We need a mini brushless digital servo for the swashplates of 500-class model helicopters and for aerobatic planes and jets. Pilots buy them in sets of three, and we expect to sell about 1,500 a year. It has to give 13.5 kg cm at stall and 60 degrees in 0.06 s on 7.4 V, and 15 kg cm on 8.4 V. Supply is 5.0 to 8.4 V. Travel should be at least 55 degrees each way, with under 1 degree of free play. In moving air it should hold 0.45 N m all flight, on a 40 °C day too. Most people fit a 20 mm arm, and it will get stalled on that now and then. It doesn't have to be waterproof.

It drops into the usual mini cut-out, 36.3 x 15.3 mm in 2 mm plate. The frame makers will relieve each long edge locally by up to 1.5 mm if that buys us something. The mount is four 4 mm holes on 42.5 x 7.5 mm, for rubber dampers. There's 24 mm free below the mounting face, and the whole thing can't be taller than 42 mm. Arms are the standard 25-tooth, 5.9 mm type with an M3 screw. The lead takes the universal 2.54 mm hobby plug, rated 3 A and 5 A peak, and should be at least 200 mm long. Keep it under 55 g.

I want it built for under 70 euros, and I don't want to pay off a pile of tooling at this volume. We're a small precision firm: turning, milling, grinding, heat treatment and gear cutting, with module 0.3 the finest hob we own. Around us there are die casters, plastic and rubber moulders, sinter and stamping firms, laser cutters, platers, printing bureaus and a board assembler. Can you work out a design?

---

Heights z are from the servo's underside. Lengths x are from the middle of the case toward the output.

**1. What the arm asks of the motor**

- 13.5 kg cm is 1.32 N m, and 60 degrees in 0.06 s is 1,000 degrees a second, or 167 rpm. On 8.4 V the stall is 1.47 N m, and I size the strength for that.
- On a 20 mm arm these are side pulls of 66 N and 74 N.
- A small motor of 4,300 rpm/V runs at about 31,800 rpm on 7.4 V. Over 167 rpm that sets the ratio at 190:1.
- With 75% efficiency in the gears, the motor must stall at 1.32 / (190 x 0.75) = 9.3 mN m.

**2. A motor wider than the case**

- A motor inside a 15 mm case with 0.7 mm walls is at most 13.6 mm across. If I use all 24 mm below the mounts, its can is 16.3 mm long.
- Torque goes roughly with diameter squared times length, so it gives about 75% of a 17 x 14 mm can. That is 0.98 N m at the arm, which is too little.
- I take the 17 mm can and let it stand out through a window in each long side. It passes the cut-out's edge by 8.5 - 7.65 = 0.85 mm, within the relief on offer, and its can lies in the air.

**3. Four stages folded over two pins**

- Three stages would need 5.75:1 each. With 9-tooth pinions at module 0.3, the wheels have 52 teeth and a pitch circle of 15.6 mm, wider than the case.
- Four stages fit: 9:41, 9:41, 10:40 at module 0.3 and 14:32 at module 0.4, 190:1 in all.
- The train runs from the motor (x = -8.5) to a centre pin (x = -1), back over the motor, to the centre pin again, and out to the output (x = 8.2).
- The second pin stands in a hollow post over the motor pinion. The stepped wheel's drum, bored 5.7 mm, turns round this 5.4 mm post.
- Both pins are 1.5 mm at their ends, pressed in at the deck and guided by bronze bushes in the top case. The stepped gear's pin is a plain bought dowel; the centre pin is thicker inside the upper gear.

**4. The third mesh sets the strength**

- At 1.47 N m the upper centre gear carries 1.47 x 14/32 = 0.64 N m. On its wheel's 6 mm pitch radius that is 107 N.
- Flank pressure is 190 x 2.5 x √(107 / (1.8 x 3.0) x 1.25) = about 2,360 MPa, and the last mesh's loss of about 7% makes that 2,450. I take about 2,400 MPa as the static limit of case-hardened 16MnCr5, so stall is over it. At 0.53 N m the pressure is about 1,470 MPa.
- This pinion has 10 teeth because that leaves 0.52 mm of steel between tooth root and bore. Nine teeth, cut as in the first stages, would leave 0.35 mm.
- The motor pinion carries only 10.4 mN m / 1.35 mm = 7.7 N, about 100 MPa at the tooth root, a third of brass's yield. Wear is to be tested; if it fails, the pinion must be steel.
- The same stall bends the centre pin. Taken as a beam under point loads, a plain 1.5 mm dowel would see about 1,700 MPa, with the peak 4.7 mm above the deck bush. The lower pinion has just 0.35 mm of steel round its bore, so the pin is thicker only inside the upper gear. At 1.8 mm the peak is 1,700 x (1.5 / 1.8)³ = about 980 MPa.
- The pin's thin part ends 3.1 mm above the deck bush and sees 1,700 x 3.1 / 4.7 = about 1,100 MPa. A slim cone leads from there to the thick part, since a sharp step would be a notch.

**5. Holding the output shaft**

- The lower bearing (4 x 9 x 2.5) sits on a boss of the deck, inside the output gear, so it adds no height. The upper one (6 x 10 x 2.5) sits under the top boss. Their middles are 7.6 mm apart.
- With the arm's pull at the spline's tip and in the worst direction, the lower bearing sees 158 N from the teeth and 56 N from the arm at 7.4 V. That is 214 N against a static rating of 227 N. At 8.4 V it is 239 N.
- The upper bearing sees at most 204 N, against 218 N.

**6. Free play, position and end stops**

- Play near the output counts most, so the last two meshes are cut with only 0.016 mm between the teeth. Gear bores are lapped to 1.515 mm, the upper gear's to 1.815 mm.
- A magnetic sensor would need a second board near the shaft, since the main board lies 21 mm below the output gear. A 10 mm potentiometer under the deck is simpler, and its track will wear; its maker must state the life before release. Its slit D-shaft springs into an off-centre socket, free of play and one way round only.
- The controller travels 63 degrees each way. A pin on the output gear meets the top case near 85 degrees, in case of a wrong setting.

**7. A case that cools the motor, without tooling**

- Plastic would hold the heat in. Die casting suits the shape, but three tools at perhaps 8,000 euros each add 16 euros to every servo in the first year. I mill three parts from 6061-T6.
- The seams at z = 5.8 and 21.7 let the motor and sensor enter from below and the gears from above.
- Five grooves, 0.4 mm deep at 2 mm pitch, give the grooved band about 40% more surface.

**8. Current, wires and lead**

- Stalled at 8.4 V, the motor takes about 4.7 A and the whole servo 4.8 A, inside the plug's 5 A peak. Reversing at full speed would draw more, so the firmware, not in the model yet, must cap it. After 0.6 s above 3 A the firmware lowers the current to 1.7 A, which leaves 1.47 x 1.7 / 4.7 = 0.53 N m. A thermistor lowers it further from 70 °C.
- One four-layer board lies on a heat-conducting pad in the bottom cover. Three phase, five Hall and three sensor wires have slack, so the cover can lie beside the case for soldering. No wire crosses a moving joint.
- The 225 mm lead leaves low at the output end, falling 12 degrees, so the servo tilts into the cut-out lead first.

**How the pieces are made**

- Case parts: milled in two clampings each, then anodised. The top case's bearing and bush seats are cut in one clamping, so their spacing holds.
- Steel wheels and pinions: turned, hobbed, case-hardened, with ground seats. A hob can't cut a pinion close against a larger wheel, so each pinion is pressed into its wheel.
- Output gear: turned, milled and hobbed, its spline broached into a run-out groove, then hardened, with both bearing seats ground.
- Motor pinion: turned brass, D-bore broached, teeth hobbed.
- Centre pin: a bought 2 mm dowel, ground down to 1.8 mm in the middle and 1.5 mm at the ends.
- Bushes and stop pin: turned; the pin is hardened.
- Sensor retainer: laser-cut stainless sheet. Pad and cushion: cut from silicone sheet on steel-rule dies. Grommet: moulded NBR.
- Bought: motor, potentiometer, bearings, dowels (length +0/-0.2), M1.6 screws, and lead with plug. The board is made and populated outside.

**Assembly and service**

1. Press the deck bush and the stepped gear's pin into the middle case.
2. From below, fit the potentiometer, cushion and retainer. Fit the motor with its pinion and screw it down from above.
3. Build up the bottom cover with pad, board and grommet. Solder all wires with the cover beside the case, then screw it on.
4. Slide the lower gear in under the post's roof and press the centre pin through it.
5. Add the stepped gear, lower bearing and output gear. At neutral, the upper gear goes down past a flat on the output's collar. Grease the train.
6. Fit the upper bearing and the top case with its bushes.

Four top screws open the gears without touching a wire. Four bottom screws open the electronics.

**Check against the brief**

- Cut-out: the 36 x 15 mm body fits, with a 0.85 mm relief plus clearance for the motor. Tilting in is to be tested, for the relief's length and for the lead: it is under the plate only at 7.3 degrees, where the case takes 36 / cos 7.3° = 36.29 mm of the 36.3. Tolerances eat that up, so the lower edge at the motor end must be chamfered.
- Height: met, 38.1 of 42 mm overall and 21.7 of 24 mm below the mounting face.
- Mount, spline, arm screw, plug: met, 4 mm holes on 42.5 x 7.5 mm, 25 teeth on 5.9 mm, M3, 2.54 mm. Lead: met, 225 mm for 200.
- Mass: met, 49 g of 55.
- Travel: met, 63 degrees each way for 55.
- Torque and speed: calculated at about 1.3 N m and 0.06 s on 7.4 V, and 1.47 N m on 8.4 V; to be tested. Neither has margin: 75% is an estimate and drag is left out of the speed. A shortfall needs a faster winding, with the supply current capped at the plug's 5 A.
- Supply: torque and speed are worked out at 7.4 and 8.4 V; running at 5.0 V is to be tested.
- Holding 0.45 N m at 40 °C: 0.53 N m by current; heat to be tested. In still air it will cut back after some minutes.
- Free play: estimated at 0.7 degree; to be tested.
- Stall on a 20 mm arm: met by the bearings, but not yet by the third mesh and the centre pin, see the weak spots below. At 8.4 V in the worst direction the lower bearing is 5% over its static rating, and arms under about 16 mm exceed it at 7.4 V too. A ball bearing that stands still under the load may take about twice that rating, 2 x 227 = 454 N against 239 N.
- 70 euros: not costed; motor, milling and gears must be priced before release. Milling without casting tools, hobs we own, bought dowels and a laser-cut retainer serve it.
- Little tooling: met. Besides cutters, it needs a grommet mould and two steel-rule dies.

Weak spots, all but the last open until mended or shown to hold:

- The third mesh is about 2% over its limit at an 8.4 V stall. Its 1.8 mm wheel must be wider, and the height allows it.
- The centre pin sees about 1,100 MPa then, where its thin part ends. It is hardened, but notch, fatigue and the bush's grip aren't in that sum. They must be worked out and the pin tested before release, since a pin that snaps in flight lets go of the swashplate while the blades turn.
- The post's pin seat has only 0.85 mm of wall toward the lower wheel. The pin stretches it by at least 0.012 / 1.49 = 0.8%, and 6061-T6 yields at 0.4%, so it must be bored larger.
- The end stop is an aluminium edge, for setting mistakes and not for daily use. The blow at full speed must be worked out.
- There is no fuse, brake or seal. The brief asks for none.

design.py (build123d, millimetres) builds the pieces and their assembly, and ends with product, the parts list, where each made piece names the folder of its shop programs. Its other words: bodies: what moves as one, the first standing still; joins: how the copies of a body hold; joints: a tree, each at 0 in the pose drawn; couples: gears, screws, belts and cables; cables: drawn only; order: each copy with the way it comes from, and how far; show: about six seconds of the product at work; yearly: how many are made in a year; spec: the ratings, loads, sizes and flows of such a product; drives: what moves each axis; tools: tool points with their payload. Part 1 of 2:

FILE: design.py
"""Mini brushless digital servo, 36 x 15 mm class, in a machined aluminium case."""

from collections import namedtuple
from math import acos, cos, degrees, pi, radians, sin, sqrt, tan

from build123d import *

# The three case parts keep the servo's own heights, counted from its bottom face.

# Case
CASE_L, CASE_W, CASE_H = 36, 15, 33.4
CORNER_R = 0.8
LOW_SEAM_Z, TOP_SEAM_Z = 5.8, 21.7
TOP_Z, TOP_CHAMFER = 31.6, 0.5
PAD_Z, PAD_R, PAD_CHAMFER = 32.5, 6.4, 0.3
PAD_BREAK_X, PAD_SLOPE = -9.9, 5  # the pad falls away toward the motor end
BOSS_D, BOSS_CHAMFER, BOSS_HOLE_D = 11.4, 0.5, 6.4
EAR_SPAN, EAR_T, EAR_R = 48.4, 2, 1.3
EAR_HOLES, EAR_HOLE_D, EAR_SLOT_W = (42.5, 7.5), 4, 2.4  # mini servo mount, for rubber dampers
WINDOW_W, WINDOW_Z = 10.3, 3.7
GROOVE_Z, GROOVE_W, GROOVE_PITCH, GROOVES, GROOVE_DEPTH = 9.1, 1, 2, 5, 0.4
GROOVE_ENDS_X, GROOVE_RUNOUT_R = (-14.8, -1.5), 3
PLATEAU_L, PLATEAU_W, PLATEAU_Z = 34.4, 14, 22.3
PLATEAU_RELIEF_R, PLATEAU_R, PLATEAU_CHAMFER = 1.5, 1.05, 0.2
SPIGOT_PLAY = 0.04  # a side, on plateau and lugs
LEAD_IN, SMALL_LEAD_IN = 0.3, 0.15

# Screws: ISO 4762 M1.6 throughout, put in with medium thread locker
SCREW_D, SCREW_CLEAR_D, HEAD_D, HEAD_H = 1.6, 1.8, 3, 1.6
CASE_SCREWS = (32.8, 11.8)
TOP_SCREW_L, BOTTOM_SCREW_L, INNER_SCREW_L = 12, 8, 3
RELIEF_R, BOTTOM_RELIEF_H = 1.7, 1.7
TAP_DRILL_D, CASE_TAP_DEPTH, CASE_DRILL_DEPTH = 1.25, 4.8, 6

# Gear train: 9:41, 9:41, 10:40 and 14:32, 190:1 in all. Backlash is each gear's share; the last two meshes are cut close.
Gear = namedtuple("Gear", "module teeth shift tip_d backlash angle", defaults=(20,))
PINION = Gear(0.3, 9, 0.45, 3.5, 0.02)
WHEEL = Gear(0.3, 41, -0.45, 12.6, 0.02)
FIRST_WHEEL = WHEEL._replace(tip_d=12.56, backlash=0.06)  # cut free, since the motor is located from the other side of the deck
THIRD_PINION = Gear(0.3, 10, 0.5, 3.8, 0.008)
THIRD_WHEEL = Gear(0.3, 40, -0.5, 12.3, 0.008)
LAST_PINION = Gear(0.4, 14, 0.4, 6.7, 0.008)
LAST_WHEEL = Gear(0.4, 32, -0.4, 13.1, 0.008)
SPLINE = Gear(0.22, 25, 0.5, 5.9, 0, 30)  # standard 25T servo spline, 5.9 across
OUTPUT_X = 8.2
CENTRE_X = OUTPUT_X - LAST_WHEEL.module * (LAST_PINION.teeth + LAST_WHEEL.teeth) / 2
MOTOR_X = CENTRE_X - WHEEL.module * (PINION.teeth + WHEEL.teeth) / 2
TRAVEL = 63  # each way, for pulses of 800 to 2200 microseconds
END_PLAY = 0.05
PIN_D, PIN_BORE_D = 1.5, 1.515  # ISO 8734 pins, m6; the gears run on them
UPPER_PIN_D, UPPER_BORE_D, PIN_CONE_L = 1.8, 1.815, 0.6  # the centre pin is thicker inside the upper gear, where the stall bends it most
PIN_SEAT_D, PIN_GUIDE_D = 1.49, 1.51  # the pins are pressed in at the deck, and the top case's bushes slide over them
PIN_TOP_Z, STEPPED_PIN_L, CENTRE_PIN_L = 31.5, 8, 12
TOP_BUSH_D, TOP_BUSH_L, DECK_BUSH_D, BUSH_PROUD, BUSH_TIGHT = 2.6, 1.7, 3, 0.1, 0.02
TOOTH_CHAMFER, THRUST_CONE, BORE_CHAMFER = 0.1, 0.1, 0.1
LOWER_SEAT_D, STEPPED_SEAT_D, UPPER_SEAT_D = 3, 3.3, 5.9  # a pinion's teeth, ground down to a stub, are pressed into its wheel's ground bore
SMALL_TIGHT, LARGE_TIGHT = 0.018, 0.025  # each holds three times the stall torque
LOWER_Z, LOWER_WHEEL_T, LOWER_PINION_L = 21.45, 1, 2.95
STEPPED_Z, STEPPED_WHEEL_T = 22.8, 1.3
DRUM_D, DRUM_TOP_Z, DRUM_CHAMFER = 6.9, 26.6, 0.3
DRUM_BORE_D, DRUM_ROOF_T = 5.7, 1.2  # hollow of the drum
UPPER_Z, UPPER_TOP_Z, UPPER_WHEEL_T = LOWER_Z + LOWER_PINION_L + END_PLAY, 29.9, 1.8
WHEEL_GAP_UNDER, WHEEL_GAP_OVER = 0.3, 0.25  # from the upper wheel to the output gear's face and to its collar
MOTOR_PINION_Z, MOTOR_PINION_L = 21.1, 1.5
BOND_GAP = 0.02  # on the diameter, for retaining compound

# Output gear and its bearings
Bearing = namedtuple("Bearing", "bore outside width balls")
UPPER_BEARING, UPPER_BEARING_Z = Bearing(6, 10, 2.5, 10), 30.4  # MR106, static rating 218 N
LOWER_BEARING, LOWER_BEARING_Z = Bearing(4, 9, 2.5, 7), 22.8  # 684, static rating 227 N
RING_T, RING_CHAMFER, RING_RELIEF = 0.5, 0.1, 0.15
GEAR_RING_PLAY, CASE_RING_PLAY = 0.004, 0.01  # the output gear and the top case slide onto their rings, so that no force passes through the balls
BOSS_TIGHT = 0.004  # the lower bearing is pushed onto the deck's boss by its inner ring
OUTPUT_Z, OUTPUT_TOP_Z, SPLINE_TOP_Z = 22.9, UPPER_TOP_Z - UPPER_WHEEL_T - WHEEL_GAP_UNDER, 38.1
NECK_D, SPLINE_CHAMFER = 5.4, 0.4
COLLAR_D, COLLAR_FLAT_R = 6.6, 3.02  # at neutral the upper wheel goes down past the collar's flat
RUNOUT_D, RUNOUT_Z, RUNOUT_W = 4.7, 32.1, 1  # chip room for the spline's broach, inside the bearing
ARM_SCREW_D, ARM_TAP_DEPTH, ARM_DRILL_D, ARM_DRILL_DEPTH, ARM_SINK_D = 3, 5, 2.5, 6.5, 3.8  # M3 arm screw
STOP_RADIUS, STOP_D, STOP_H = 4.55, 2.4, 2
STOP_HOLE_D, STOP_SHANK_L, STOP_HOLE_DEPTH = 1.6, 2, 2.1  # the shank is bonded, so that it doesn't strain the gear's rim
STOP_ANGLE, STOP_PLAY = 85, 0.15  # the pin meets the ends of its arc pocket only beyond the controller's travel
SOCKET_W, SOCKET_L, SOCKET_DEPTH, SOCKET_CHAMFER = 1.5, 4, 1.6, 0.2  # off centre, so that the sensor's D-shaft enters one way round only

# Motor: 17 mm brushless servo motor, wound to order
MOTOR_D, MOTOR_FACE_Z, CAN_L, END_CAP_T, MOTOR_PLAY = 17, 18.7, 14, 0.95, 0.1  # the end cap comes down to the windows' sills
CRIMPS, CRIMP_W, CRIMP_H, CRIMP_DEPTH = 6, 1.5, 0.7, 0.5  # notches where the can is crimped into its end cap
MOTOR_SCREW_R, MOTOR_SCREW_ANGLE = 5.8, 147
MOTOR_SHAFT_D, MOTOR_SHAFT_FLAT, PILOT_D, PILOT_H, PILOT_PLAY = 1.2, 0.1, 5, 0.8, 0.03
MOTOR_SCREW_Z, MOTOR_CBORE_D, MOTOR_TAP_DEPTH = 19.6, 3.3, 3
TAB_REACH, TAB_W = 11.4, 8.8  # solder tab of the end cap

# Potentiometer and its retainer
POT_D, POT_Z, POT_H, POT_PLAY = 10, 17, 3.4, 0.1
POT_SHAFT_D, POT_SHAFT_HOLE_D = 2.4, 2.6
BLADE_TIGHT, SLIT_W, SLIT_DEPTH, SLIT_X = 0.04, 0.4, 2.6, 0.3  # the shaft's slit end springs in its socket with 1.5 N, free of backlash
PEG_D, PEG_H, PEG_R, PEG_HOLE_D, PEG_HOLE_DEPTH = 1.2, 0.8, 3.8, 1.3, 1
LUG_D, LUG_H, LUG_X, LUG_PITCH = 0.8, 2.4, 2.4, 1.2
CUSHION_D, CUSHION_T, CUSHION_SQUEEZE = 9.6, 1, 0.2  # 30 Shore A: presses the potentiometer home with 10 N
RETAINER_T, RETAINER_D, RETAINER_HOLE_D, RETAINER_EAR_R = 0.8, 10.4, 7, 1.7
RETAINER_SCREW_R, RETAINER_ANGLE, RETAINER_TAP_DEPTH, RETAINER_DRILL_DEPTH = 6.7, -44, 3.1, 3.7

# Rooms in the case: reach toward the motor end and the output end, half width, where the 45 degree corners begin, corner radius
Room = namedtuple("Room", "back front side corner radius")
GEAR_ROOM, GEAR_ROOM_Z = Room(16.6, 16.6, 6.8, 12.8, 2.6), OUTPUT_TOP_Z + 0.3
BOARD_ROOM, FLOOR_T = Room(17, 15, 6.6, 12.3, 2.1), 0.7
WIRE_ROOM_X, WIRE_WAY_W = 0.7, 8.6
WHEEL_POCKET_R, WHEEL_POCKET_Z = 6.4, LOWER_Z - END_PLAY - BUSH_PROUD
UPPER_POCKET_R, PINION_POCKET_D = 6.4, 4.6
POST_D, POST_BORE_D, POST_BORE_Z = 5.4, 3.8, 22.8
HOOD = 0.5  # the post's roof reaches so far over the lower wheel's pocket, and the wheel slides in under it
DECK_SHOULDER_D = 5
LOCATOR_L, LOCATOR_T, LOCATOR_H = 2.2, 0.8, 0.6

# Board, pad, lead and plug
BOARD_T, BOARD_PLAY = 0.8, 0.15
MAT_T, MAT_PLAY = 0.5, 0.3  # heat-conducting, self-adhesive on both faces
LEAD_D, PHASE_D, SIGNAL_D, LEAD_L = 1.2, 0.9, 0.5, 225
PHASE_TAB_X, HALL_TAB_X = 2, 0.9  # where the wires leave the motor's tab
ARCH_RISE, COIL_R, COIL_Z = 4, 1.9, 10.7  # 14 mm of slack, so that the cover lies beside the case while the wires are soldered
PadRow = namedtuple("PadRow", "x y pitch count length width")  # all wires are soldered to pads on top; the underside stays flat
LEAD_ROW, PHASE_ROW = PadRow(12.5, 0, 1.6, 3, 2.4, 1.4), PadRow(7.6, 0.4, 3.6, 3, 1.5, 2.2)
HALL_ROW, POT_ROW = PadRow(9.1, 0, 1, 5, 1, 0.7), PadRow(9.1, 4.2, 1, 3, 1, 0.7)
LEAD_Z, LEAD_FALL = 1.95, 12  # the lead leaves low and falling, so that the servo tilts lead first into a cut-out of 36.3 in a 2 mm plate
LEAD_BEND_R, LEAD_LAY = 4.8, ((90, 14), (-18, 39), (180, 43), (-180, 39), (180, None))  # each bend, and the straight after it
NOTCH_W, GROMMET_SQUEEZE = 4.8, 0.7  # the middle case squeezes the grommet onto the lead, over the whole thickness of the end wall
GROMMET_FLANGE, GROMMET_FLANGE_T = 0.6, 1  # the flange takes a pull on the lead to the wall, and holds the board's end down
PLUG_L, PLUG_W, PLUG_T, PLUG_PITCH = 14, 7.9, 2.6, 2.54  # JR / universal hobby plug

# Places that follow from the sizes
UP = (Align.CENTER, Align.CENTER, Align.MIN)
DOWN = (Align.CENTER, Align.CENTER, Align.MAX)
FLIP = (180, 0, 0)
CORNERS = [(sx * CASE_SCREWS[0] / 2, sy * CASE_SCREWS[1] / 2) for sx, sy in ((-1, -1), (1, -1), (1, 1), (-1, 1))]
EAR_SPOTS = [(sx * EAR_HOLES[0] / 2, sy * EAR_HOLES[1] / 2) for sx, sy in ((-1, -1), (1, -1), (1, 1), (-1, 1))]
GROOVE_LEVELS = [GROOVE_Z + k * GROOVE_PITCH for k in range(GROOVES)]
POST_TOP_Z = DRUM_TOP_Z - DRUM_ROOF_T - THRUST_CONE - END_PLAY
STEPPED_TOP_Z = UPPER_TOP_Z + THRUST_CONE
TOP_BUSH_Z = STEPPED_TOP_Z + END_PLAY
UPPER_POCKET_Z, TOP_BUSH_SEAT_Z = TOP_BUSH_Z + BUSH_PROUD, TOP_BUSH_Z + TOP_BUSH_L
PIN_HOLE_Z, DECK_BUSH_Z = PIN_TOP_Z - STEPPED_PIN_L, PIN_TOP_Z - CENTRE_PIN_L
DECK_BUSH_L = WHEEL_POCKET_Z + BUSH_PROUD - DECK_BUSH_Z
RECESS_Z = LOWER_BEARING_Z + LOWER_BEARING.width
DECK_BOSS_D, DECK_BOSS_Z = LOWER_BEARING.bore + BOSS_TIGHT, RECESS_Z - 0.1
TOP_SEAT_D, SEAT_TOP_Z = UPPER_BEARING.outside + CASE_RING_PLAY, UPPER_BEARING_Z + UPPER_BEARING.width + END_PLAY
SEAT_MOUTH_D = TOP_SEAT_D + 2 * LEAD_IN
SEAT_RELIEF_D, SEAT_RELIEF_Z = UPPER_BEARING.outside - 2 * (RING_T + RING_RELIEF), SEAT_TOP_Z + 0.1
SOCKET_X, SOCKET_Z = (POT_SHAFT_D - SOCKET_W) / 2, RECESS_Z + RING_RELIEF
CEILING_Z = POT_Z - CUSHION_T + CUSHION_SQUEEZE
MOTOR_END_Z = MOTOR_FACE_Z - CAN_L - END_CAP_T
BOARD_TOP_Z = FLOOR_T + MAT_T + BOARD_T
END_WALL = CASE_L / 2 - BOARD_ROOM.front
PILOT_SEAT_Z = MOTOR_FACE_Z + PILOT_H + 0.2
PLATEAU_RECESS_Z = PLATEAU_Z + 2 * END_PLAY


def polar(radius, angle, x=0):
    return x + radius * cos(radians(angle)), radius * sin(radians(angle))


MOTOR_SCREWS = [polar(MOTOR_SCREW_R, MOTOR_SCREW_ANGLE + a, MOTOR_X) for a in (0, 180)]
RETAINER_SCREWS = [polar(RETAINER_SCREW_R, RETAINER_ANGLE + a, OUTPUT_X) for a in (0, 180)]


def root_d(gear):
    return gear.module * (gear.teeth - 2.5 + 2 * gear.shift)


# Outlines that several pieces and their programs share


def case_outline():
    with BuildSketch() as outline:
        RectangleRounded(CASE_L, CASE_W, CORNER_R)
    return outline.sketch


def ear_outline():
    with BuildSketch() as outline:
        RectangleRounded(EAR_SPAN, CASE_W, EAR_R)
        with Locations(*EAR_SPOTS):
            Circle(EAR_HOLE_D / 2, mode=Mode.SUBTRACT)
        with GridLocations(EAR_SPAN, EAR_HOLES[1], 2, 2):
            Rectangle(EAR_SPAN - EAR_HOLES[0], EAR_SLOT_W, mode=Mode.SUBTRACT)
    return outline.sketch


def pad_outline():
    with BuildSketch() as outline:
        with Locations(((OUTPUT_X + PAD_BREAK_X) / 2, 0)):
            SlotCenterToCenter(OUTPUT_X - PAD_BREAK_X, 2 * PAD_R)
    return outline.sketch


def head_reliefs():
    """Four notches for the screw heads, open to the corners."""
    with BuildSketch() as outline:
        with GridLocations(CASE_SCREWS[0] + 2 * RELIEF_R, CASE_SCREWS[1] + 2 * RELIEF_R, 2, 2):
            RectangleRounded(4 * RELIEF_R, 4 * RELIEF_R, RELIEF_R)
    return outline.sketch


def plateau_outline(play=0):
    with BuildSketch() as outline:
        Rectangle(PLATEAU_L + 2 * play, PLATEAU_W + 2 * play)
        with Locations(*CORNERS):
            Circle(PLATEAU_RELIEF_R - play, mode=Mode.SUBTRACT)
        fillet(outline.vertices(), PLATEAU_R + play)
    return outline.sketch


def room_corners(room, inset=0):
    """The +y corners of an eight-sided room, from the output end to the motor end."""
    back, front, y, x = room.back - inset, room.front - inset, room.side - inset, room.corner - inset * (sqrt(2) - 1)
    return [(front, x + y - front), (x, y), (-x, y), (-back, x + y - back)]


def room_outline(room, inset=0):
    half = room_corners(room, inset)
    with BuildSketch() as outline:
        Polygon(*half, *[(x, -y) for x, y in reversed(half)], align=None)
        fillet(outline.vertices(), room.radius)
    return outline.sketch


def wire_room_outline():
    """The room under the potentiometer, with its way to the motor bore."""
    half = [(BOARD_ROOM.front, BOARD_ROOM.side), (WIRE_ROOM_X, BOARD_ROOM.side), (WIRE_ROOM_X, WIRE_WAY_W / 2), (MOTOR_X, WIRE_WAY_W / 2)]
    with BuildSketch() as outline:
        Polygon(*half, *[(x, -y) for x, y in reversed(half)], align=None)
        fillet([v for v in outline.vertices() if abs(v.Y) > WIRE_WAY_W / 2 + 1], BOARD_ROOM.radius)
    return outline.sketch


def locator_outline():
    """Two lugs of the bottom cover that stand in the round corners of the wire room."""
    r = BOARD_ROOM.radius
    out = sqrt((r - SPIGOT_PLAY - LOCATOR_T / 2) ** 2 - ((LOCATOR_L - LOCATOR_T) / 2) ** 2) / sqrt(2)
    with BuildSketch() as outline:
        for side in (1, -1):
            with Locations((BOARD_ROOM.front - r + out, side * (BOARD_ROOM.side - r + out))):
                SlotOverall(LOCATOR_L, LOCATOR_T, rotation=-45 * side)
    return outline.sketch


def socket_outline(grow=0):
    with BuildSketch() as outline:
        with Locations((SOCKET_X, 0)):
            SlotOverall(SOCKET_L + 2 * grow, SOCKET_W + 2 * grow, rotation=90)
    return outline.sketch


def d_bore_outline():
    """The motor pinion's bore; its flat looks toward +x."""
    with BuildSketch() as outline:
        Circle((MOTOR_SHAFT_D + BOND_GAP) / 2)
        with Locations(((MOTOR_SHAFT_D + BOND_GAP) / 2 - MOTOR_SHAFT_FLAT, 0)):
            Rectangle(MOTOR_SHAFT_D, MOTOR_SHAFT_D, align=(Align.MIN, Align.CENTER), mode=Mode.SUBTRACT)
    return outline.sketch


def stop_pocket_outline():
    reach = STOP_ANGLE - degrees(STOP_PLAY / STOP_RADIUS)
    with BuildSketch() as outline:
        with BuildLine(mode=Mode.PRIVATE) as track:
            CenterArc((OUTPUT_X, 0), STOP_RADIUS, -reach, 2 * reach)
        SlotArc(track.wire(), STOP_D + 2 * STOP_PLAY)
    return outline.sketch


GROOVE_RUNOUT = sqrt(GROOVE_RUNOUT_R**2 - (GROOVE_RUNOUT_R - GROOVE_DEPTH) ** 2)
GROOVE_STOPS_X = (GROOVE_ENDS_X[0] - GROOVE_RUNOUT, GROOVE_ENDS_X[1] + GROOVE_RUNOUT)
GROOVE_FLOOR = (CASE_L - 2 * GROOVE_DEPTH, CASE_W - 2 * GROOVE_DEPTH, (CASE_W - CASE_SCREWS[1]) / 2 - GROOVE_DEPTH)


def groove_outline():
    """What one level of cooling grooves takes away, round both ends of the case."""
    stops = GROOVE_STOPS_X
    with BuildSketch() as outline:
        Rectangle(CASE_L + 2, CASE_W + 2)
        RectangleRounded(*GROOVE_FLOOR, mode=Mode.SUBTRACT)
        with Locations((sum(stops) / 2, 0)):
            Rectangle(stops[1] - stops[0], 2 * CASE_W, mode=Mode.SUBTRACT)
        with Locations(*[(x, side * (CASE_W / 2 - GROOVE_DEPTH + GROOVE_RUNOUT_R)) for x in stops for side in (1, -1)]):
            Circle(GROOVE_RUNOUT_R)
    return outline.sketch


def base_r(gear):
    return gear.module * gear.teeth / 2 * cos(radians(gear.angle))


def half_gap(gear, r):
    """Half the angle between two involute teeth at radius r, in degrees."""
    angle, involute = radians(gear.angle), lambda a: tan(a) - a
    half_tooth = (pi / 2 + 2 * gear.shift * tan(angle) - gear.backlash / gear.module) / gear.teeth
    return 180 / gear.teeth - degrees(half_tooth + involute(angle) - involute(acos(min(base_r(gear) / r, 1))))


def tooth_gaps(gear):
    """The gaps of a spur gear; a tooth points along +x."""
    root, tip = root_d(gear) / 2, gear.tip_d / 2 + 0.01
    flank = lambda r, side: polar(r, side * half_gap(gear, r))
    foot = max(base_r(gear), root)
    with BuildSketch() as gap:
        with BuildLine():
            for side in (1, -1):
                if foot > root:
                    Line(flank(root, side), flank(foot, side))
                ThreePointArc(flank(foot, side), flank((foot + tip) / 2, side), flank(tip, side))
            Line(flank(root, 1), flank(root, -1))
            Polyline(flank(tip, 1), (tip + gear.module, 0), flank(tip, -1))
        make_face()
    with BuildSketch() as gaps:
        with PolarLocations(0, gear.teeth, start_angle=180 / gear.teeth):
            add(gap.sketch)
    return gaps.sketch


def section(points):
    """Half the section of a turned piece, from (diameter, z) points."""
    with BuildSketch(Plane.XZ) as half:
        Polygon(*[(d / 2, z) for d, z in points], align=None)
    return half.sketch


def seat(d, depth, lead_in):
    """The room of a flat-bottomed hole with a chamfered mouth, from z = 0 up."""
    with BuildPart() as room:
        revolve(section([(0, 0), (d + 2 * lead_in, 0), (d, lead_in), (d, depth), (0, depth)]), Axis.Z)
    return room.part


def raised(sketch, z):
    return sketch.moved(Location((0, 0, z)))


# The case


def make_top_case():
    with BuildPart() as part:
        # Body with its chamfered top, and the ears
        extrude(raised(case_outline(), TOP_SEAM_Z), TOP_Z - TOP_SEAM_Z)
        chamfer(part.edges().group_by(Axis.Z)[-1], TOP_CHAMFER)
        extrude(raised(ear_outline(), TOP_SEAM_Z), EAR_T)
        # Raised pad, falling toward the motor end, and the output boss
        extrude(raised(pad_outline(), TOP_Z), PAD_Z - TOP_Z)
        chamfer(part.edges().group_by(Axis.Z)[-1], PAD_CHAMFER)
        with Locations(Location((PAD_BREAK_X, 0, PAD_Z), (0, -PAD_SLOPE, 0))):
            Box(PAD_R + 1, CASE_W, 1, align=(Align.MAX, Align.CENTER, Align.MIN), mode=Mode.SUBTRACT)
        with Locations((OUTPUT_X, 0, PAD_Z)):
            Cylinder(BOSS_D / 2, CASE_H - PAD_Z, align=UP)
        chamfer(part.edges().group_by(Axis.Z)[-1], BOSS_CHAMFER)
        # Screws
        extrude(raised(head_reliefs(), TOP_Z - HEAD_H), HEAD_H, mode=Mode.SUBTRACT)
        with Locations(*[(x, y, TOP_Z) for x, y in CORNERS]):
            Hole(SCREW_CLEAR_D / 2)
        # Recess for the plateau, gear room and the pockets above it
        extrude(raised(plateau_outline(SPIGOT_PLAY), TOP_SEAM_Z), PLATEAU_RECESS_Z - TOP_SEAM_Z, mode=Mode.SUBTRACT)
        extrude(raised(room_outline(GEAR_ROOM), TOP_SEAM_Z), GEAR_ROOM_Z - TOP_SEAM_Z, mode=Mode.SUBTRACT)
        extrude(raised(stop_pocket_outline(), GEAR_ROOM_Z), UPPER_POCKET_Z - GEAR_ROOM_Z, mode=Mode.SUBTRACT)
        for x, d in ((MOTOR_X, PINION_POCKET_D), (CENTRE_X, 2 * UPPER_POCKET_R), (OUTPUT_X, SEAT_MOUTH_D)):
            with Locations((x, 0, GEAR_ROOM_Z)):
                Cylinder(d / 2, UPPER_POCKET_Z - GEAR_ROOM_Z, align=UP, mode=Mode.SUBTRACT)
        # Seats of the two pin bushes and the upper bearing
        with Locations((MOTOR_X, 0, UPPER_POCKET_Z), (CENTRE_X, 0, UPPER_POCKET_Z)):
            add(seat(TOP_BUSH_D, TOP_BUSH_SEAT_Z - UPPER_POCKET_Z, SMALL_LEAD_IN), mode=Mode.SUBTRACT)
        with Locations((OUTPUT_X, 0, UPPER_POCKET_Z)):
            add(seat(TOP_SEAT_D, SEAT_TOP_Z - UPPER_POCKET_Z, LEAD_IN), mode=Mode.SUBTRACT)
        with Locations((OUTPUT_X, 0, SEAT_TOP_Z)):
            Cylinder(SEAT_RELIEF_D / 2, SEAT_RELIEF_Z - SEAT_TOP_Z, align=UP, mode=Mode.SUBTRACT)
            Cylinder(BOSS_HOLE_D / 2, CASE_H - SEAT_TOP_Z, align=UP, mode=Mode.SUBTRACT)
    return part.part


def make_middle_case():
    with BuildPart() as part:
        extrude(raised(case_outline(), LOW_SEAM_Z), TOP_SEAM_Z - LOW_SEAM_Z)
        groove = groove_outline()
        for z in GROOVE_LEVELS:
            extrude(raised(groove, z), GROOVE_W, mode=Mode.SUBTRACT)
        # Deck: locating plateau, the post over the motor pinion and the boss of the lower bearing
        extrude(raised(plateau_outline(), TOP_SEAM_Z), PLATEAU_Z - TOP_SEAM_Z)
        chamfer(part.edges().group_by(Axis.Z)[-1], PLATEAU_CHAMFER)
        with Locations((MOTOR_X, 0, PLATEAU_Z)):
            Cylinder(POST_D / 2, POST_TOP_Z - PLATEAU_Z, align=UP)
        chamfer(part.edges().group_by(Axis.Z)[-1], LEAD_IN)
        with Locations((OUTPUT_X, 0, PLATEAU_Z)):
            Cylinder(DECK_SHOULDER_D / 2, LOWER_BEARING_Z - PLATEAU_Z, align=UP)
            Cylinder(DECK_BOSS_D / 2, DECK_BOSS_Z - PLATEAU_Z, align=UP)
        chamfer(part.edges().filter_by(GeomType.CIRCLE).filter_by_position(Axis.Z, DECK_BOSS_Z - 0.01, DECK_BOSS_Z + 0.01), LEAD_IN)
        # Pocket of the lower wheel, which runs in under the post's roof, and the seats of bush and pin
        with Locations((CENTRE_X + HOOD, 0, WHEEL_POCKET_Z)):
            Cylinder(WHEEL_POCKET_R, POST_TOP_Z - WHEEL_POCKET_Z, align=UP, mode=Mode.SUBTRACT)
        with Locations((CENTRE_X, 0, WHEEL_POCKET_Z)):
            Cylinder(WHEEL_POCKET_R, POST_BORE_Z - WHEEL_POCKET_Z, align=UP, mode=Mode.SUBTRACT)
            add(seat(DECK_BUSH_D, WHEEL_POCKET_Z - DECK_BUSH_Z, SMALL_LEAD_IN), rotation=FLIP, mode=Mode.SUBTRACT)
        with Locations((MOTOR_X, 0, POST_TOP_Z)):
            add(seat(PIN_SEAT_D, POST_TOP_Z - PIN_HOLE_Z, BORE_CHAMFER), rotation=FLIP, mode=Mode.SUBTRACT)
        # Motor bore, windows, pilot seat and screws
        with Locations((MOTOR_X, 0, LOW_SEAM_Z)):
            Box(WINDOW_W, CASE_W, MOTOR_FACE_Z - LOW_SEAM_Z, align=UP, mode=Mode.SUBTRACT)
            add(seat(MOTOR_D + MOTOR_PLAY, MOTOR_FACE_Z - LOW_SEAM_Z, LEAD_IN), mode=Mode.SUBTRACT)
            Cylinder(POST_BORE_D / 2, POST_BORE_Z - LOW_SEAM_Z, align=UP, mode=Mode.SUBTRACT)
        with Locations((MOTOR_X, 0, MOTOR_FACE_Z)):
            add(seat(PILOT_D, PILOT_SEAT_Z - MOTOR_FACE_Z, SMALL_LEAD_IN), mode=Mode.SUBTRACT)
        with Locations(*[(x, y, PLATEAU_Z) for x, y in MOTOR_SCREWS]):
            CounterBoreHole(SCREW_CLEAR_D / 2, MOTOR_CBORE_D / 2, PLATEAU_Z - MOTOR_SCREW_Z, PLATEAU_Z - MOTOR_FACE_Z)
        # Wire room and the potentiometer's pocket
        extrude(raised(wire_room_outline(), LOW_SEAM_Z), CEILING_Z - LOW_SEAM_Z, mode=Mode.SUBTRACT)
        with Locations((OUTPUT_X, 0, CEILING_Z)):
            add(seat(POT_D + POT_PLAY, POT_Z + POT_H - CEILING_Z, LEAD_IN), mode=Mode.SUBTRACT)
            Hole(POT_SHAFT_HOLE_D / 2)
        with Locations((OUTPUT_X + PEG_R, 0, POT_Z + POT_H)):
            Cylinder(PEG_HOLE_D / 2, PEG_HOLE_DEPTH, align=UP, mode=Mode.SUBTRACT)
        # Tapped holes M1.6
        for spots, z, depth, align in ((RETAINER_SCREWS, CEILING_Z, RETAINER_TAP_DEPTH, UP), (CORNERS, LOW_SEAM_Z, CASE_TAP_DEPTH, UP), (CORNERS, TOP_SEAM_Z, CASE_TAP_DEPTH, DOWN)):
            with Locations(*[(x, y, z) for x, y in spots]):
                Cylinder(SCREW_D / 2, depth, align=align, mode=Mode.SUBTRACT)
                Cylinder(TAP_DRILL_D / 2, CASE_DRILL_DEPTH if spots is CORNERS else RETAINER_DRILL_DEPTH, align=align, mode=Mode.SUBTRACT)
    return part.part


def make_bottom_cover():
    with BuildPart() as part:
        extrude(case_outline(), LOW_SEAM_Z)
        extrude(raised(locator_outline(), LOW_SEAM_Z), LOCATOR_H)
        # Board room and the grommet's notch
        extrude(raised(room_outline(BOARD_ROOM), FLOOR_T), LOW_SEAM_Z - FLOOR_T, mode=Mode.SUBTRACT)
        with Locations((CASE_L / 2, 0, FLOOR_T)):
            Box(2 * END_WALL, NOTCH_W, LOW_SEAM_Z - FLOOR_T, align=UP, mode=Mode.SUBTRACT)
        # Lower end of the motor bore and of the windows
        with Locations((MOTOR_X, 0, WINDOW_Z)):
            Cylinder((MOTOR_D + MOTOR_PLAY) / 2, LOW_SEAM_Z - WINDOW_Z, align=UP, mode=Mode.SUBTRACT)
            Box(WINDOW_W, CASE_W, LOW_SEAM_Z - WINDOW_Z, align=UP, mode=Mode.SUBTRACT)
        # Screws
        extrude(head_reliefs(), BOTTOM_RELIEF_H, mode=Mode.SUBTRACT)
        with Locations(*CORNERS):
            Hole(SCREW_CLEAR_D / 2)
    return part.part


# The gears


def pinion_blank(gear, length, stub_d=0, stub_l=0):
    """Outside of a pinion from z = 0 up. Its ends are coned, so that it bears on its hub and not on its teeth; the stub goes into the wheel."""
    hub, top = root_d(gear) - 0.1, length - THRUST_CONE
    foot = [(hub, 0), (stub_d - 2 * TOOTH_CHAMFER, THRUST_CONE), (stub_d, THRUST_CONE + TOOTH_CHAMFER), (stub_d, stub_l), (gear.tip_d, stub_l)] if stub_d else [(hub, 0), (gear.tip_d, THRUST_CONE)]
    return [*foot, (gear.tip_d, top), (hub, length)]


def make_pinion(gear, blank, bore_d=PIN_BORE_D):
    length, mouth = blank[-1][1], bore_d + 2 * BORE_CHAMFER
    with BuildPart() as part:
        revolve(section([(bore_d, BORE_CHAMFER), (mouth, 0), *blank, (mouth, length), (bore_d, length - BORE_CHAMFER)]), Axis.Z)
        extrude(tooth_gaps(gear), length, mode=Mode.SUBTRACT)
    return part.part


MOTOR_PINION_BLANK = pinion_blank(PINION, MOTOR_PINION_L)
LOWER_PINION_BLANK = pinion_blank(PINION, LOWER_PINION_L, LOWER_SEAT_D + SMALL_TIGHT, THRUST_CONE + LOWER_WHEEL_T)
STEPPED_PINION_BLANK = pinion_blank(THIRD_PINION, STEPPED_TOP_Z - POST_TOP_Z - END_PLAY, STEPPED_SEAT_D + SMALL_TIGHT, THRUST_CONE + DRUM_ROOF_T)
UPPER_PINION_BLANK = pinion_blank(LAST_PINION, UPPER_TOP_Z + THRUST_CONE - UPPER_Z, UPPER_SEAT_D + LARGE_TIGHT, THRUST_CONE + UPPER_WHEEL_T)


def make_motor_pinion():
    with BuildPart() as part:
        revolve(section([(0, 0), *MOTOR_PINION_BLANK, (0, MOTOR_PINION_L)]), Axis.Z)
        extrude(tooth_gaps(PINION), MOTOR_PINION_L, mode=Mode.SUBTRACT)
        extrude(d_bore_outline(), MOTOR_PINION_L, mode=Mode.SUBTRACT)
    return part.part


def make_lower_pinion():
    return make_pinion(PINION, LOWER_PINION_BLANK)


def make_stepped_pinion():
    return make_pinion(THIRD_PINION, STEPPED_PINION_BLANK)


def make_upper_pinion():
    return make_pinion(LAST_PINION, UPPER_PINION_BLANK, UPPER_BORE_D)


def make_centre_pin():
    """Ground from a 2 mm dowel. Its thick part begins above the lower gear, with a slim cone, and ends below the top bush."""
    low, high, tip_d = UPPER_Z + END_PLAY - DECK_BUSH_Z, UPPER_TOP_Z - DECK_BUSH_Z, PIN_D - 2 * SMALL_LEAD_IN
    with BuildPart() as part:
        revolve(section([(0, 0), (tip_d, 0), (PIN_D, SMALL_LEAD_IN), (PIN_D, low), (UPPER_PIN_D, low + PIN_CONE_L), (UPPER_PIN_D, high - SMALL_LEAD_IN), (PIN_D, high),
                         (PIN_D, CENTRE_PIN_L - SMALL_LEAD_IN), (tip_d, CENTRE_PIN_L), (0, CENTRE_PIN_L)]), Axis.Z)
    return part.part


def rim(gear, width):
    c = TOOTH_CHAMFER
    return [(gear.tip_d - 2 * c, 0), (gear.tip_d, c), (gear.tip_d, width - c), (gear.tip_d - 2 * c, width)]


def make_wheel(gear, width, seat_d):
    with BuildPart() as part:
        revolve(section([(seat_d, 0), *rim(gear, width), (seat_d + 2 * TOOTH_CHAMFER, width), (seat_d, width - TOOTH_CHAMFER)]), Axis.Z)
        extrude(tooth_gaps(gear), width, mode=Mode.SUBTRACT)
    return part.part


def make_lower_wheel():
    return make_wheel(FIRST_WHEEL, LOWER_WHEEL_T, LOWER_SEAT_D)


def make_upper_wheel():
    return make_wheel(THIRD_WHEEL, UPPER_WHEEL_T, UPPER_SEAT_D)


DRUM_H = DRUM_TOP_Z - STEPPED_Z
STEPPED_WHEEL_BLANK = [*rim(WHEEL, STEPPED_WHEEL_T), (DRUM_D, STEPPED_WHEEL_T), (DRUM_D, DRUM_H - DRUM_CHAMFER), (DRUM_D - 2 * DRUM_CHAMFER, DRUM_H)]


def make_stepped_wheel():
    roof = DRUM_H - DRUM_ROOF_T
    with BuildPart() as part:
        revolve(section([*STEPPED_WHEEL_BLANK, (STEPPED_SEAT_D + 2 * TOOTH_CHAMFER, DRUM_H), (STEPPED_SEAT_D, DRUM_H - TOOTH_CHAMFER), (STEPPED_SEAT_D, roof), (DRUM_BORE_D, roof), (DRUM_BORE_D, LEAD_IN), (DRUM_BORE_D + 2 * LEAD_IN, 0)]), Axis.Z)
        extrude(tooth_gaps(WHEEL), STEPPED_WHEEL_T, mode=Mode.SUBTRACT)
    return part.part


OUTPUT_W, OUTPUT_L = OUTPUT_TOP_Z - OUTPUT_Z, SPLINE_TOP_Z - OUTPUT_Z
SEAT_FROM, SEAT_TO, SPLINE_FROM = UPPER_BEARING_Z - OUTPUT_Z, RUNOUT_Z - OUTPUT_Z, RUNOUT_Z + RUNOUT_W - OUTPUT_Z
COLLAR_FROM, SEAT_D = UPPER_TOP_Z + WHEEL_GAP_OVER - OUTPUT_Z, UPPER_BEARING.bore - GEAR_RING_PLAY
OUTPUT_BLANK = [*rim(LAST_WHEEL, OUTPUT_W), (NECK_D, OUTPUT_W), (NECK_D, COLLAR_FROM), (COLLAR_D, COLLAR_FROM), (COLLAR_D, SEAT_FROM), (SEAT_D, SEAT_FROM), (SEAT_D, SEAT_TO - SMALL_LEAD_IN),
                (SEAT_D - 2 * SMALL_LEAD_IN, SEAT_TO), (RUNOUT_D, SEAT_TO), (RUNOUT_D, SPLINE_FROM), (SPLINE.tip_d, SPLINE_FROM), (SPLINE.tip_d, OUTPUT_L - SPLINE_CHAMFER), (SPLINE.tip_d - 2 * SPLINE_CHAMFER, OUTPUT_L)]
RECESS_RELIEF_D = LOWER_BEARING.outside - 2 * (RING_T + RING_RELIEF)
RECESS_D = LOWER_BEARING.outside + GEAR_RING_PLAY
OUTPUT_RECESS = [(RECESS_D + 2 * LEAD_IN, 0), (RECESS_D, LEAD_IN), (RECESS_D, RECESS_Z - OUTPUT_Z), (RECESS_RELIEF_D, RECESS_Z - OUTPUT_Z), (RECESS_RELIEF_D, SOCKET_Z - OUTPUT_Z), (0, SOCKET_Z - OUTPUT_Z)]


def make_output_gear():
    with BuildPart() as part:
        revolve(section([*OUTPUT_BLANK, (0, OUTPUT_L), *reversed(OUTPUT_RECESS)]), Axis.Z)
        extrude(tooth_gaps(LAST_WHEEL), OUTPUT_W, mode=Mode.SUBTRACT)
        extrude(raised(tooth_gaps(SPLINE), SPLINE_FROM), OUTPUT_L, mode=Mode.SUBTRACT)
        with Locations((0, 0, OUTPUT_L)):
            CounterSinkHole(ARM_SCREW_D / 2, ARM_SINK_D / 2, ARM_TAP_DEPTH, 90)
            Hole(ARM_DRILL_D / 2, ARM_DRILL_DEPTH)
        with Locations((-COLLAR_FLAT_R, 0, COLLAR_FROM)):
            Box(1, COLLAR_D, SEAT_FROM - COLLAR_FROM, align=(Align.MAX, Align.CENTER, Align.MIN), mode=Mode.SUBTRACT)
        with Locations((STOP_RADIUS, 0, OUTPUT_W)):
            Hole(STOP_HOLE_D / 2, STOP_HOLE_DEPTH)
        # The sensor's socket and its lead-in
        mouth = SOCKET_Z - OUTPUT_Z
        extrude(raised(socket_outline(), mouth), SOCKET_DEPTH, mode=Mode.SUBTRACT)
        extrude(raised(socket_outline(SOCKET_CHAMFER), mouth), SOCKET_CHAMFER, taper=45, mode=Mode.SUBTRACT)
    return part.part


STOP_SHANK_D = STOP_HOLE_D - BOND_GAP
STOP_PIN_BLANK = [(STOP_SHANK_D - 2 * TOOTH_CHAMFER, -STOP_SHANK_L), (STOP_SHANK_D, -STOP_SHANK_L + LEAD_IN), (STOP_SHANK_D, 0), (STOP_D, 0),
                  (STOP_D, STOP_H - TOOTH_CHAMFER), (STOP_D - 2 * TOOTH_CHAMFER, STOP_H)]


def make_stop_pin():
    with BuildPart() as part:
        revolve(section([(0, -STOP_SHANK_L), *STOP_PIN_BLANK, (0, STOP_H)]), Axis.Z)
    return part.part


def bush_blank(seat_d, length):
    return [(seat_d - 2 * TOOTH_CHAMFER, 0), (seat_d + BUSH_TIGHT, 2 * TOOTH_CHAMFER), (seat_d + BUSH_TIGHT, length)]


def make_bush(seat_d, length, bore_d):
    with BuildPart() as part:
        revolve(section([(bore_d, 0), *bush_blank(seat_d, length), (bore_d + 2 * SMALL_LEAD_IN, length), (bore_d, length - SMALL_LEAD_IN)]), Axis.Z)
    return part.part


def make_pin_bush():
    return make_bush(TOP_BUSH_D, TOP_BUSH_L, PIN_GUIDE_D)


def make_deck_bush():
    return make_bush(DECK_BUSH_D, DECK_BUSH_L, PIN_SEAT_D)


# Retainer, cushion, board, pad and grommet


def retainer_outline():
    with BuildSketch() as outline:
        Circle(RETAINER_D / 2)
        SlotCenterToCenter(2 * RETAINER_SCREW_R, 2 * RETAINER_EAR_R)
        fillet([v for v in outline.vertices() if abs(v.X) < RETAINER_D / 2 - 0.1 and abs(v.Y) > 1], 1)
        Circle(RETAINER_HOLE_D / 2, mode=Mode.SUBTRACT)
        with PolarLocations(RETAINER_SCREW_R, 2):
            Circle(SCREW_CLEAR_D / 2, mode=Mode.SUBTRACT)
    return outline.sketch


def make_sensor_retainer():
    with BuildPart() as part:
        extrude(retainer_outline(), RETAINER_T)
    return part.part


def make_sensor_cushion():
    with BuildPart() as part:
        Cylinder(CUSHION_D / 2, CUSHION_T, align=UP)
        Hole(RETAINER_HOLE_D / 2)
    return part.part


def make_control_board():
    with BuildPart() as part:
        extrude(room_outline(BOARD_ROOM, BOARD_PLAY), BOARD_T)
    return part.part


def make_insulating_pad():
    with BuildPart() as part:
        extrude(room_outline(BOARD_ROOM, MAT_PLAY), MAT_T)
    return part.part


LEAD_SLOT = (3 * LEAD_D, LEAD_D)
LEAD_AXIS = (cos(radians(LEAD_FALL)), 0, -sin(radians(LEAD_FALL)))


def lead_passage(reach):
    """The lead's way through the grommet, to each side of the case's end face."""
    with BuildPart() as room:
        with BuildSketch(Plane((0, 0, LEAD_Z - FLOOR_T), x_dir=(0, 1, 0), z_dir=LEAD_AXIS)):
            SlotOverall(*LEAD_SLOT)
        extrude(amount=reach, both=True)
    return room.part


def make_grommet():
    """x = 0 is the outside of the case, with which it is flush; z = 0 is the floor of the notch."""
    height, board = LOW_SEAM_Z - FLOOR_T + GROMMET_SQUEEZE, MAT_T + BOARD_T
    behind = (Align.MAX, Align.CENTER, Align.MIN)
    with BuildPart() as part:
        Box(END_WALL, NOTCH_W, height, align=behind)
        # The flange stands on the board, astride the lead
        with Locations((-END_WALL, 0, board)):
            Box(GROMMET_FLANGE_T, NOTCH_W + 2 * GROMMET_FLANGE, height - board, align=behind)
            Box(GROMMET_FLANGE_T, LEAD_SLOT[0] + 0.2, LEAD_D + 0.4, align=behind, mode=Mode.SUBTRACT)
        add(lead_passage(2 * END_WALL), mode=Mode.SUBTRACT)
    return part.part


# Bought parts

ROTOR_D, ROTOR_L, ROTOR_DROP, AIR_GAP = 8, 9, 3.6, 0.3  # inside of the motor
WIPER_D, WIPER_T, WIPER_Z = 7, 1, 1.2  # inside of the potentiometer
RUNNING_PLAY = 0.04


def make_motor():
    """Can and stator; the mounting face is z = 0."""
    with BuildPart() as part:
        Cylinder(MOTOR_D / 2, CAN_L, align=DOWN)
        chamfer(part.edges().filter_by(GeomType.CIRCLE), 0.15)
        Cylinder((PILOT_D - PILOT_PLAY) / 2, PILOT_H, align=UP)
        chamfer(part.edges().group_by(Axis.Z)[-1], 0.2)
        Hole((MOTOR_SHAFT_D + RUNNING_PLAY) / 2)
        with Locations((0, 0, AIR_GAP - ROTOR_DROP)):
            Cylinder(ROTOR_D / 2 + AIR_GAP, ROTOR_L + 2 * AIR_GAP, align=DOWN, mode=Mode.SUBTRACT)
        with PolarLocations(MOTOR_SCREW_R, 2, MOTOR_SCREW_ANGLE):
            Hole(SCREW_D / 2, MOTOR_TAP_DEPTH)
        with Locations((0, 0, -CAN_L)), PolarLocations(MOTOR_D / 2, CRIMPS):
            Box(2 * CRIMP_DEPTH, CRIMP_W, CRIMP_H, align=UP, mode=Mode.SUBTRACT)
    return part.part


def make_motor_end_cap():
    """A moulding that holds the Hall sensors inside it, with the tab to which the wires are soldered."""
    with BuildPart() as part:
        Cylinder(MOTOR_D / 2 - 0.15, END_CAP_T, align=UP)
        with Locations((0, 0, END_CAP_T)), PolarLocations(MOTOR_D / 2, CRIMPS):
            Box(2 * CRIMP_DEPTH, CRIMP_W, CRIMP_H, align=DOWN, mode=Mode.SUBTRACT)
        with BuildSketch():
            RectangleRounded(TAB_REACH, TAB_W, 0.6, align=(Align.MIN, Align.CENTER))
        extrude(amount=END_CAP_T)
    return part.part


def make_motor_rotor():
    """The pinion stands on the step where the shaft's flat ends."""
    step = MOTOR_PINION_Z - MOTOR_FACE_Z
    with BuildPart() as part:
        with Locations((0, 0, step + MOTOR_PINION_L)):
            Cylinder(MOTOR_SHAFT_D / 2, step + MOTOR_PINION_L + CAN_L - END_PLAY, align=DOWN)
        chamfer(part.edges().group_by(Axis.Z)[-1], 0.15)
        with Locations((MOTOR_SHAFT_D / 2 - MOTOR_SHAFT_FLAT, 0, step)):
            Box(MOTOR_SHAFT_D, MOTOR_SHAFT_D, MOTOR_PINION_L, align=(Align.MIN, Align.CENTER, Align.MIN), mode=Mode.SUBTRACT)
        with Locations((0, 0, -ROTOR_DROP)):
            Cylinder(ROTOR_D / 2, ROTOR_L, align=DOWN)
    return part.part


def make_potentiometer():
    with BuildPart() as part:
        Cylinder(POT_D / 2, POT_H, align=UP)
        chamfer(part.edges().group_by(Axis.Z)[-1], 0.2)
        with Locations((0, 0, WIPER_Z - END_PLAY)):
            Cylinder(WIPER_D / 2 + AIR_GAP, WIPER_T + 2 * END_PLAY, align=UP, mode=Mode.SUBTRACT)
            Cylinder((POT_SHAFT_D + RUNNING_PLAY) / 2, POT_H, align=UP, mode=Mode.SUBTRACT)
        with Locations((PEG_R, 0, POT_H)):
            Cylinder(PEG_D / 2, PEG_H, align=UP)
        with Locations((LUG_X, 0)), GridLocations(0, LUG_PITCH, 1, 3):
            Cylinder(LUG_D / 2, LUG_H, align=DOWN)
    return part.part


def make_potentiometer_shaft():
    """Wiper disc and shaft; its slit D-end goes into the output gear."""
    shoulder, tip = SOCKET_Z - 0.2 - POT_Z, SOCKET_Z + SOCKET_DEPTH - 0.2 - POT_Z
    with BuildPart() as part:
        with Locations((0, 0, WIPER_Z)):
            Cylinder(WIPER_D / 2, WIPER_T, align=UP)
            Cylinder(POT_SHAFT_D / 2, tip - WIPER_Z, align=UP)
        with Locations((SOCKET_X - SOCKET_W / 2 - BLADE_TIGHT, 0, shoulder)):
            Box(POT_SHAFT_D, POT_SHAFT_D, tip, align=(Align.MAX, Align.CENTER, Align.MIN), mode=Mode.SUBTRACT)
        chamfer(part.edges().group_by(Axis.Z)[-1], 0.2)
        with Locations((SLIT_X, 0, tip)):
            Box(SLIT_W, 2 * POT_SHAFT_D, SLIT_DEPTH, align=DOWN, mode=Mode.SUBTRACT)
    return part.part


def make_ring(bearing, outer):
    """A ring of an open deep-groove bearing; the inner one carries the balls and their cage."""
    bore, outside, width, balls = bearing
    pitch_r, ball_r = (bore + outside) / 4, (outside - bore) / 4 - RING_T + 0.1
    with BuildPart() as part:
        Cylinder(outside / 2 if outer else bore / 2 + RING_T, width, align=UP)
        Hole(outside / 2 - RING_T if outer else bore / 2)
        chamfer(part.edges().filter_by(GeomType.CIRCLE).filter_by(lambda e: abs(2 * e.radius - (outside if outer else bore)) < 0.01), RING_CHAMFER)
        with Locations((0, 0, width / 2)):
            if outer:
                Torus(pitch_r, ball_r + 0.02, mode=Mode.SUBTRACT)
            else:
                with PolarLocations(pitch_r, balls, 90 / balls):
                    Sphere(ball_r)
                Torus(pitch_r, ball_r / 3)
    return part.part


def make_gear_pin(length):
    with BuildPart() as part:
        Cylinder(PIN_D / 2, length, align=UP)
        chamfer(part.edges().filter_by(GeomType.CIRCLE), 0.15)
    return part.part


def make_screw(length):
    with BuildPart() as part:
        Cylinder(HEAD_D / 2, HEAD_H, align=UP)
        fillet(part.edges().group_by(Axis.Z)[-1], 0.16)
        Cylinder(SCREW_D / 2, length, align=DOWN)
        chamfer(part.edges().group_by(Axis.Z)[0], 0.19)
        with BuildSketch(Plane.XY.offset(HEAD_H)):
            RegularPolygon(1.5 / 2, 6, major_radius=False)
        extrude(amount=-0.88, mode=Mode.SUBTRACT)
    return part.part


def make_plug():
    """The wires enter at x = 0; the three sockets open at the far end."""
    with BuildPart() as part:
        Box(PLUG_L, PLUG_W, PLUG_T, align=(Align.MIN, Align.CENTER, Align.MIN))
        chamfer(part.edges().filter_by(Axis.X).group_by(Axis.Z)[-1], 0.5)  # these two bevels key it
        with Locations((PLUG_L, 0, PLUG_T / 2)), GridLocations(0, PLUG_PITCH, 1, 3):
            Box(PLUG_L * 0.8, 0.9, 0.9, mode=Mode.SUBTRACT)
        with Locations((PLUG_L / 3, 0, PLUG_T)), GridLocations(0, PLUG_PITCH, 1, 3):
            Box(3, 1.4, 0.8, mode=Mode.SUBTRACT)  # windows of the contacts' latches
    return part.part


# Wiring


def arch(x0, x1, y):
    """A wire that rises from the motor's tab and comes down into the board."""
    r, z = (x1 - x0) / 2, MOTOR_END_Z + END_CAP_T + ARCH_RISE
    bow = [["case", [x0 + r - r * cos(radians(a)), y, z + r * sin(radians(a))], [sin(radians(a)), 0, cos(radians(a))]] for a in range(0, 181, 30)]
    return [["case", [x0, y, z - ARCH_RISE], [0, 0, 1]], *bow, ["case", [x1, y, BOARD_TOP_Z], [0, 0, -1]]]

def coil(k):
    """A wire from a lug of the potentiometer, k = -1, 0 or 1, with one turn on its way down to the board."""
    x, y0, y1 = OUTPUT_X + LUG_X, k * LUG_PITCH, POT_ROW.y + k * POT_ROW.pitch
    drift = lambda a: (y1 - y0) * sin(radians(a / 2)) / (4 * COIL_R)
    turn = [["case", [x + COIL_R - COIL_R * cos(radians(a)), y0 + (y1 - y0) * sin(radians(a / 4)) ** 2, COIL_Z - COIL_R * sin(radians(a))], [sin(radians(a)), drift(a), -cos(radians(a))]] for a in range(0, 361, 30)]
    return [["case", [x, y0, POT_Z - LUG_H], [0, 0, -1]], *turn, ["case", [POT_ROW.x, y1, BOARD_TOP_Z], [0, 0, -1]]]


def lead_way():
    """The middle of the lead outside the case, as (x, y, z, heading): it turns aside, comes down to the floor and lies there in loops."""
    x, y, z, heading, run = CASE_L / 2, 0, LEAD_Z, 0, 0
    way = [(x, y, z, heading)]
    for turn, leg in LEAD_LAY:
        steps, r = max(abs(turn) // 30, 1), LEAD_BEND_R * turn / abs(turn)
        cx, cy = x - r * sin(radians(heading)), y + r * cos(radians(heading))
        for _ in range(steps):
            heading += turn / steps
            x, y = cx + r * sin(radians(heading)), cy - r * cos(radians(heading))
            z = max(z - radians(turn / steps) * r * tan(radians(LEAD_FALL)), LEAD_D / 2)
            way.append((x, y, z, heading))
        run += radians(turn) * r
        z = z if leg else PLUG_T / 2
        leg = leg or LEAD_L - run
        x, y, run = x + leg * cos(radians(heading)), y + leg * sin(radians(heading)), run + leg
        way.append((x, y, z, heading))
    return way


def lead_core(k):
    """One of the three cores, k = -1, 0 or 1, from its pad in a slack bow to the grommet, and on to the plug."""
    fall, inside = tan(radians(LEAD_FALL)), END_WALL + GROMMET_FLANGE_T
    bow = [["case", [LEAD_ROW.x - LEAD_ROW.length / 4, k * LEAD_D, BOARD_TOP_Z + LEAD_D / 2], [1, 0, 2 * fall]], ["case", [CASE_L / 2 - inside, k * LEAD_D, LEAD_Z + inside * fall], [1, 0, -fall]]]
    way = lead_way()
    apart = [k * LEAD_D] * (len(way) - 1) + [k * PLUG_PITCH]
    slopes = [-fall * (z > LEAD_D / 2) for _, _, z, _ in way[:-1]] + [0]
    return bow + [["case", [x - s * sin(radians(h)), y + s * cos(radians(h)), z], [cos(radians(h)), sin(radians(h)), slope]] for (x, y, z, h), s, slope in zip(way, apart, slopes)]


if __name__ == "__main__":
    plug_x, plug_y, _, plug_heading = lead_way()[-1]
    bush, top_screw, bottom_screw, inner_screw = make_pin_bush(), make_screw(TOP_SCREW_L), make_screw(BOTTOM_SCREW_L), make_screw(INNER_SCREW_L)
    assembly = Compound(children=[
        Location() * make_middle_case(),  # Middle case-1
        Location() * make_top_case(),  # Top case-1
        Location() * make_bottom_cover(),  # Bottom cover-1
        *[Location((x, y, TOP_Z - HEAD_H)) * top_screw for x, y in CORNERS],  # Top screw
        *[Location((x, y, BOTTOM_RELIEF_H), FLIP) * bottom_screw for x, y in CORNERS],  # Bottom screw
        Location((MOTOR_X, 0, MOTOR_FACE_Z)) * make_motor(),  # Motor-1
        Location((MOTOR_X, 0, MOTOR_END_Z)) * make_motor_end_cap(),  # Motor end cap-1
        Location((MOTOR_X, 0, MOTOR_FACE_Z)) * make_motor_rotor(),  # Motor rotor-1
        *[Location((x, y, MOTOR_SCREW_Z)) * inner_screw for x, y in MOTOR_SCREWS],  # Motor screw
        Location((MOTOR_X, 0, MOTOR_PINION_Z)) * make_motor_pinion(),  # Motor pinion-1
        Location((CENTRE_X, 0, DECK_BUSH_Z)) * make_deck_bush(),  # Deck bush-1
        *[Location((x, 0, TOP_BUSH_SEAT_Z), FLIP) * bush for x in (MOTOR_X, CENTRE_X)],  # Pin bush
        Location((CENTRE_X, 0, DECK_BUSH_Z)) * make_centre_pin(),  # Centre pin-1
        Location((MOTOR_X, 0, PIN_HOLE_Z)) * make_gear_pin(STEPPED_PIN_L),  # Stepped gear pin-1
        Location((CENTRE_X, 0, LOWER_Z + THRUST_CONE)) * make_lower_wheel(),  # Lower wheel-1
        Location((CENTRE_X, 0, LOWER_Z), (0, 0, 180)) * make_lower_pinion(),  # Lower pinion-1
        Location((MOTOR_X, 0, STEPPED_Z), (0, 0, 180)) * make_stepped_wheel(),  # Stepped wheel-1
        Location((MOTOR_X, 0, POST_TOP_Z + END_PLAY)) * make_stepped_pinion(),  # Stepped pinion-1
        Location((CENTRE_X, 0, UPPER_TOP_Z), (180, 0, 180 / THIRD_WHEEL.teeth)) * make_upper_wheel(),  # Upper wheel-1
        Location((CENTRE_X, 0, UPPER_TOP_Z + THRUST_CONE), (180, 0, 180 / LAST_PINION.teeth)) * make_upper_pinion(),  # Upper pinion-1
        Location((OUTPUT_X, 0, OUTPUT_Z)) * make_output_gear(),  # Output gear-1
        Location((OUTPUT_X + STOP_RADIUS, 0, OUTPUT_TOP_Z)) * make_stop_pin(),  # Stop pin-1
        Location((OUTPUT_X, 0, UPPER_BEARING_Z)) * make_ring(UPPER_BEARING, False),  # Upper bearing inner ring-1
        Location((OUTPUT_X, 0, UPPER_BEARING_Z)) * make_ring(UPPER_BEARING, True),  # Upper bearing outer ring-1
        Location((OUTPUT_X, 0, LOWER_BEARING_Z)) * make_ring(LOWER_BEARING, False),  # Lower bearing inner ring-1
        Location((OUTPUT_X, 0, LOWER_BEARING_Z)) * make_ring(LOWER_BEARING, True),  # Lower bearing outer ring-1
        Location((OUTPUT_X, 0, POT_Z)) * make_potentiometer(),  # Potentiometer-1
        Location((OUTPUT_X, 0, POT_Z)) * make_potentiometer_shaft(),  # Potentiometer shaft-1
        Location((OUTPUT_X, 0, CEILING_Z)) * make_sensor_cushion(),  # Sensor cushion-1
        Location((OUTPUT_X, 0, CEILING_Z - RETAINER_T), (0, 0, RETAINER_ANGLE)) * make_sensor_retainer(),  # Sensor retainer-1
        *[Location((x, y, CEILING_Z - RETAINER_T), FLIP) * inner_screw for x, y in RETAINER_SCREWS],  # Retainer screw
        Location((0, 0, FLOOR_T)) * make_insulating_pad(),  # Insulating pad-1
        Location((0, 0, FLOOR_T + MAT_T)) * make_control_board(),  # Control board-1
        Location((CASE_L / 2, 0, FLOOR_T)) * make_grommet(),  # Grommet-1
        Location((plug_x, plug_y, 0), (0, 0, plug_heading)) * make_plug(),  # Plug-1
    ])

ALUMINIUM, GEAR_STEEL = "aluminium 6061-T6", "case-hardening steel 16MnCr5"
ANODISED = "#16171c anodised aluminium"
PHOSPHATED = "#4d4e52 phosphated steel"
MOTOR = "brushless servo motor 17 x 15 with Hall sensors, 7.4 V 8 W, 4300 rpm/V, 1.2 mm D-shaft"
POT = "servo potentiometer 5k, 10 mm, 220 degrees, slit D-shaft"
MR106, B684 = "ball bearing MR106 open 6x10x2.5", "ball bearing 684 open 4x9x2.5"
STAGE, THIRD_STAGE, LAST_STAGE = -WHEEL.teeth / PINION.teeth, -THIRD_WHEEL.teeth / THIRD_PINION.teeth, -LAST_WHEEL.teeth / LAST_PINION.teeth
ABOVE, BELOW = [0, 0, 1], [0, 0, -1]


def put(*copies, way=ABOVE, travel=20):
    return {"put": list(copies), "from": way, "travel": travel}


def group(name, first, *steps):
    return {"group": name, "steps": [{"put": first}, *steps]}


def numbered(name, count):
    return [f"{name}-{k + 1}" for k in range(count)]
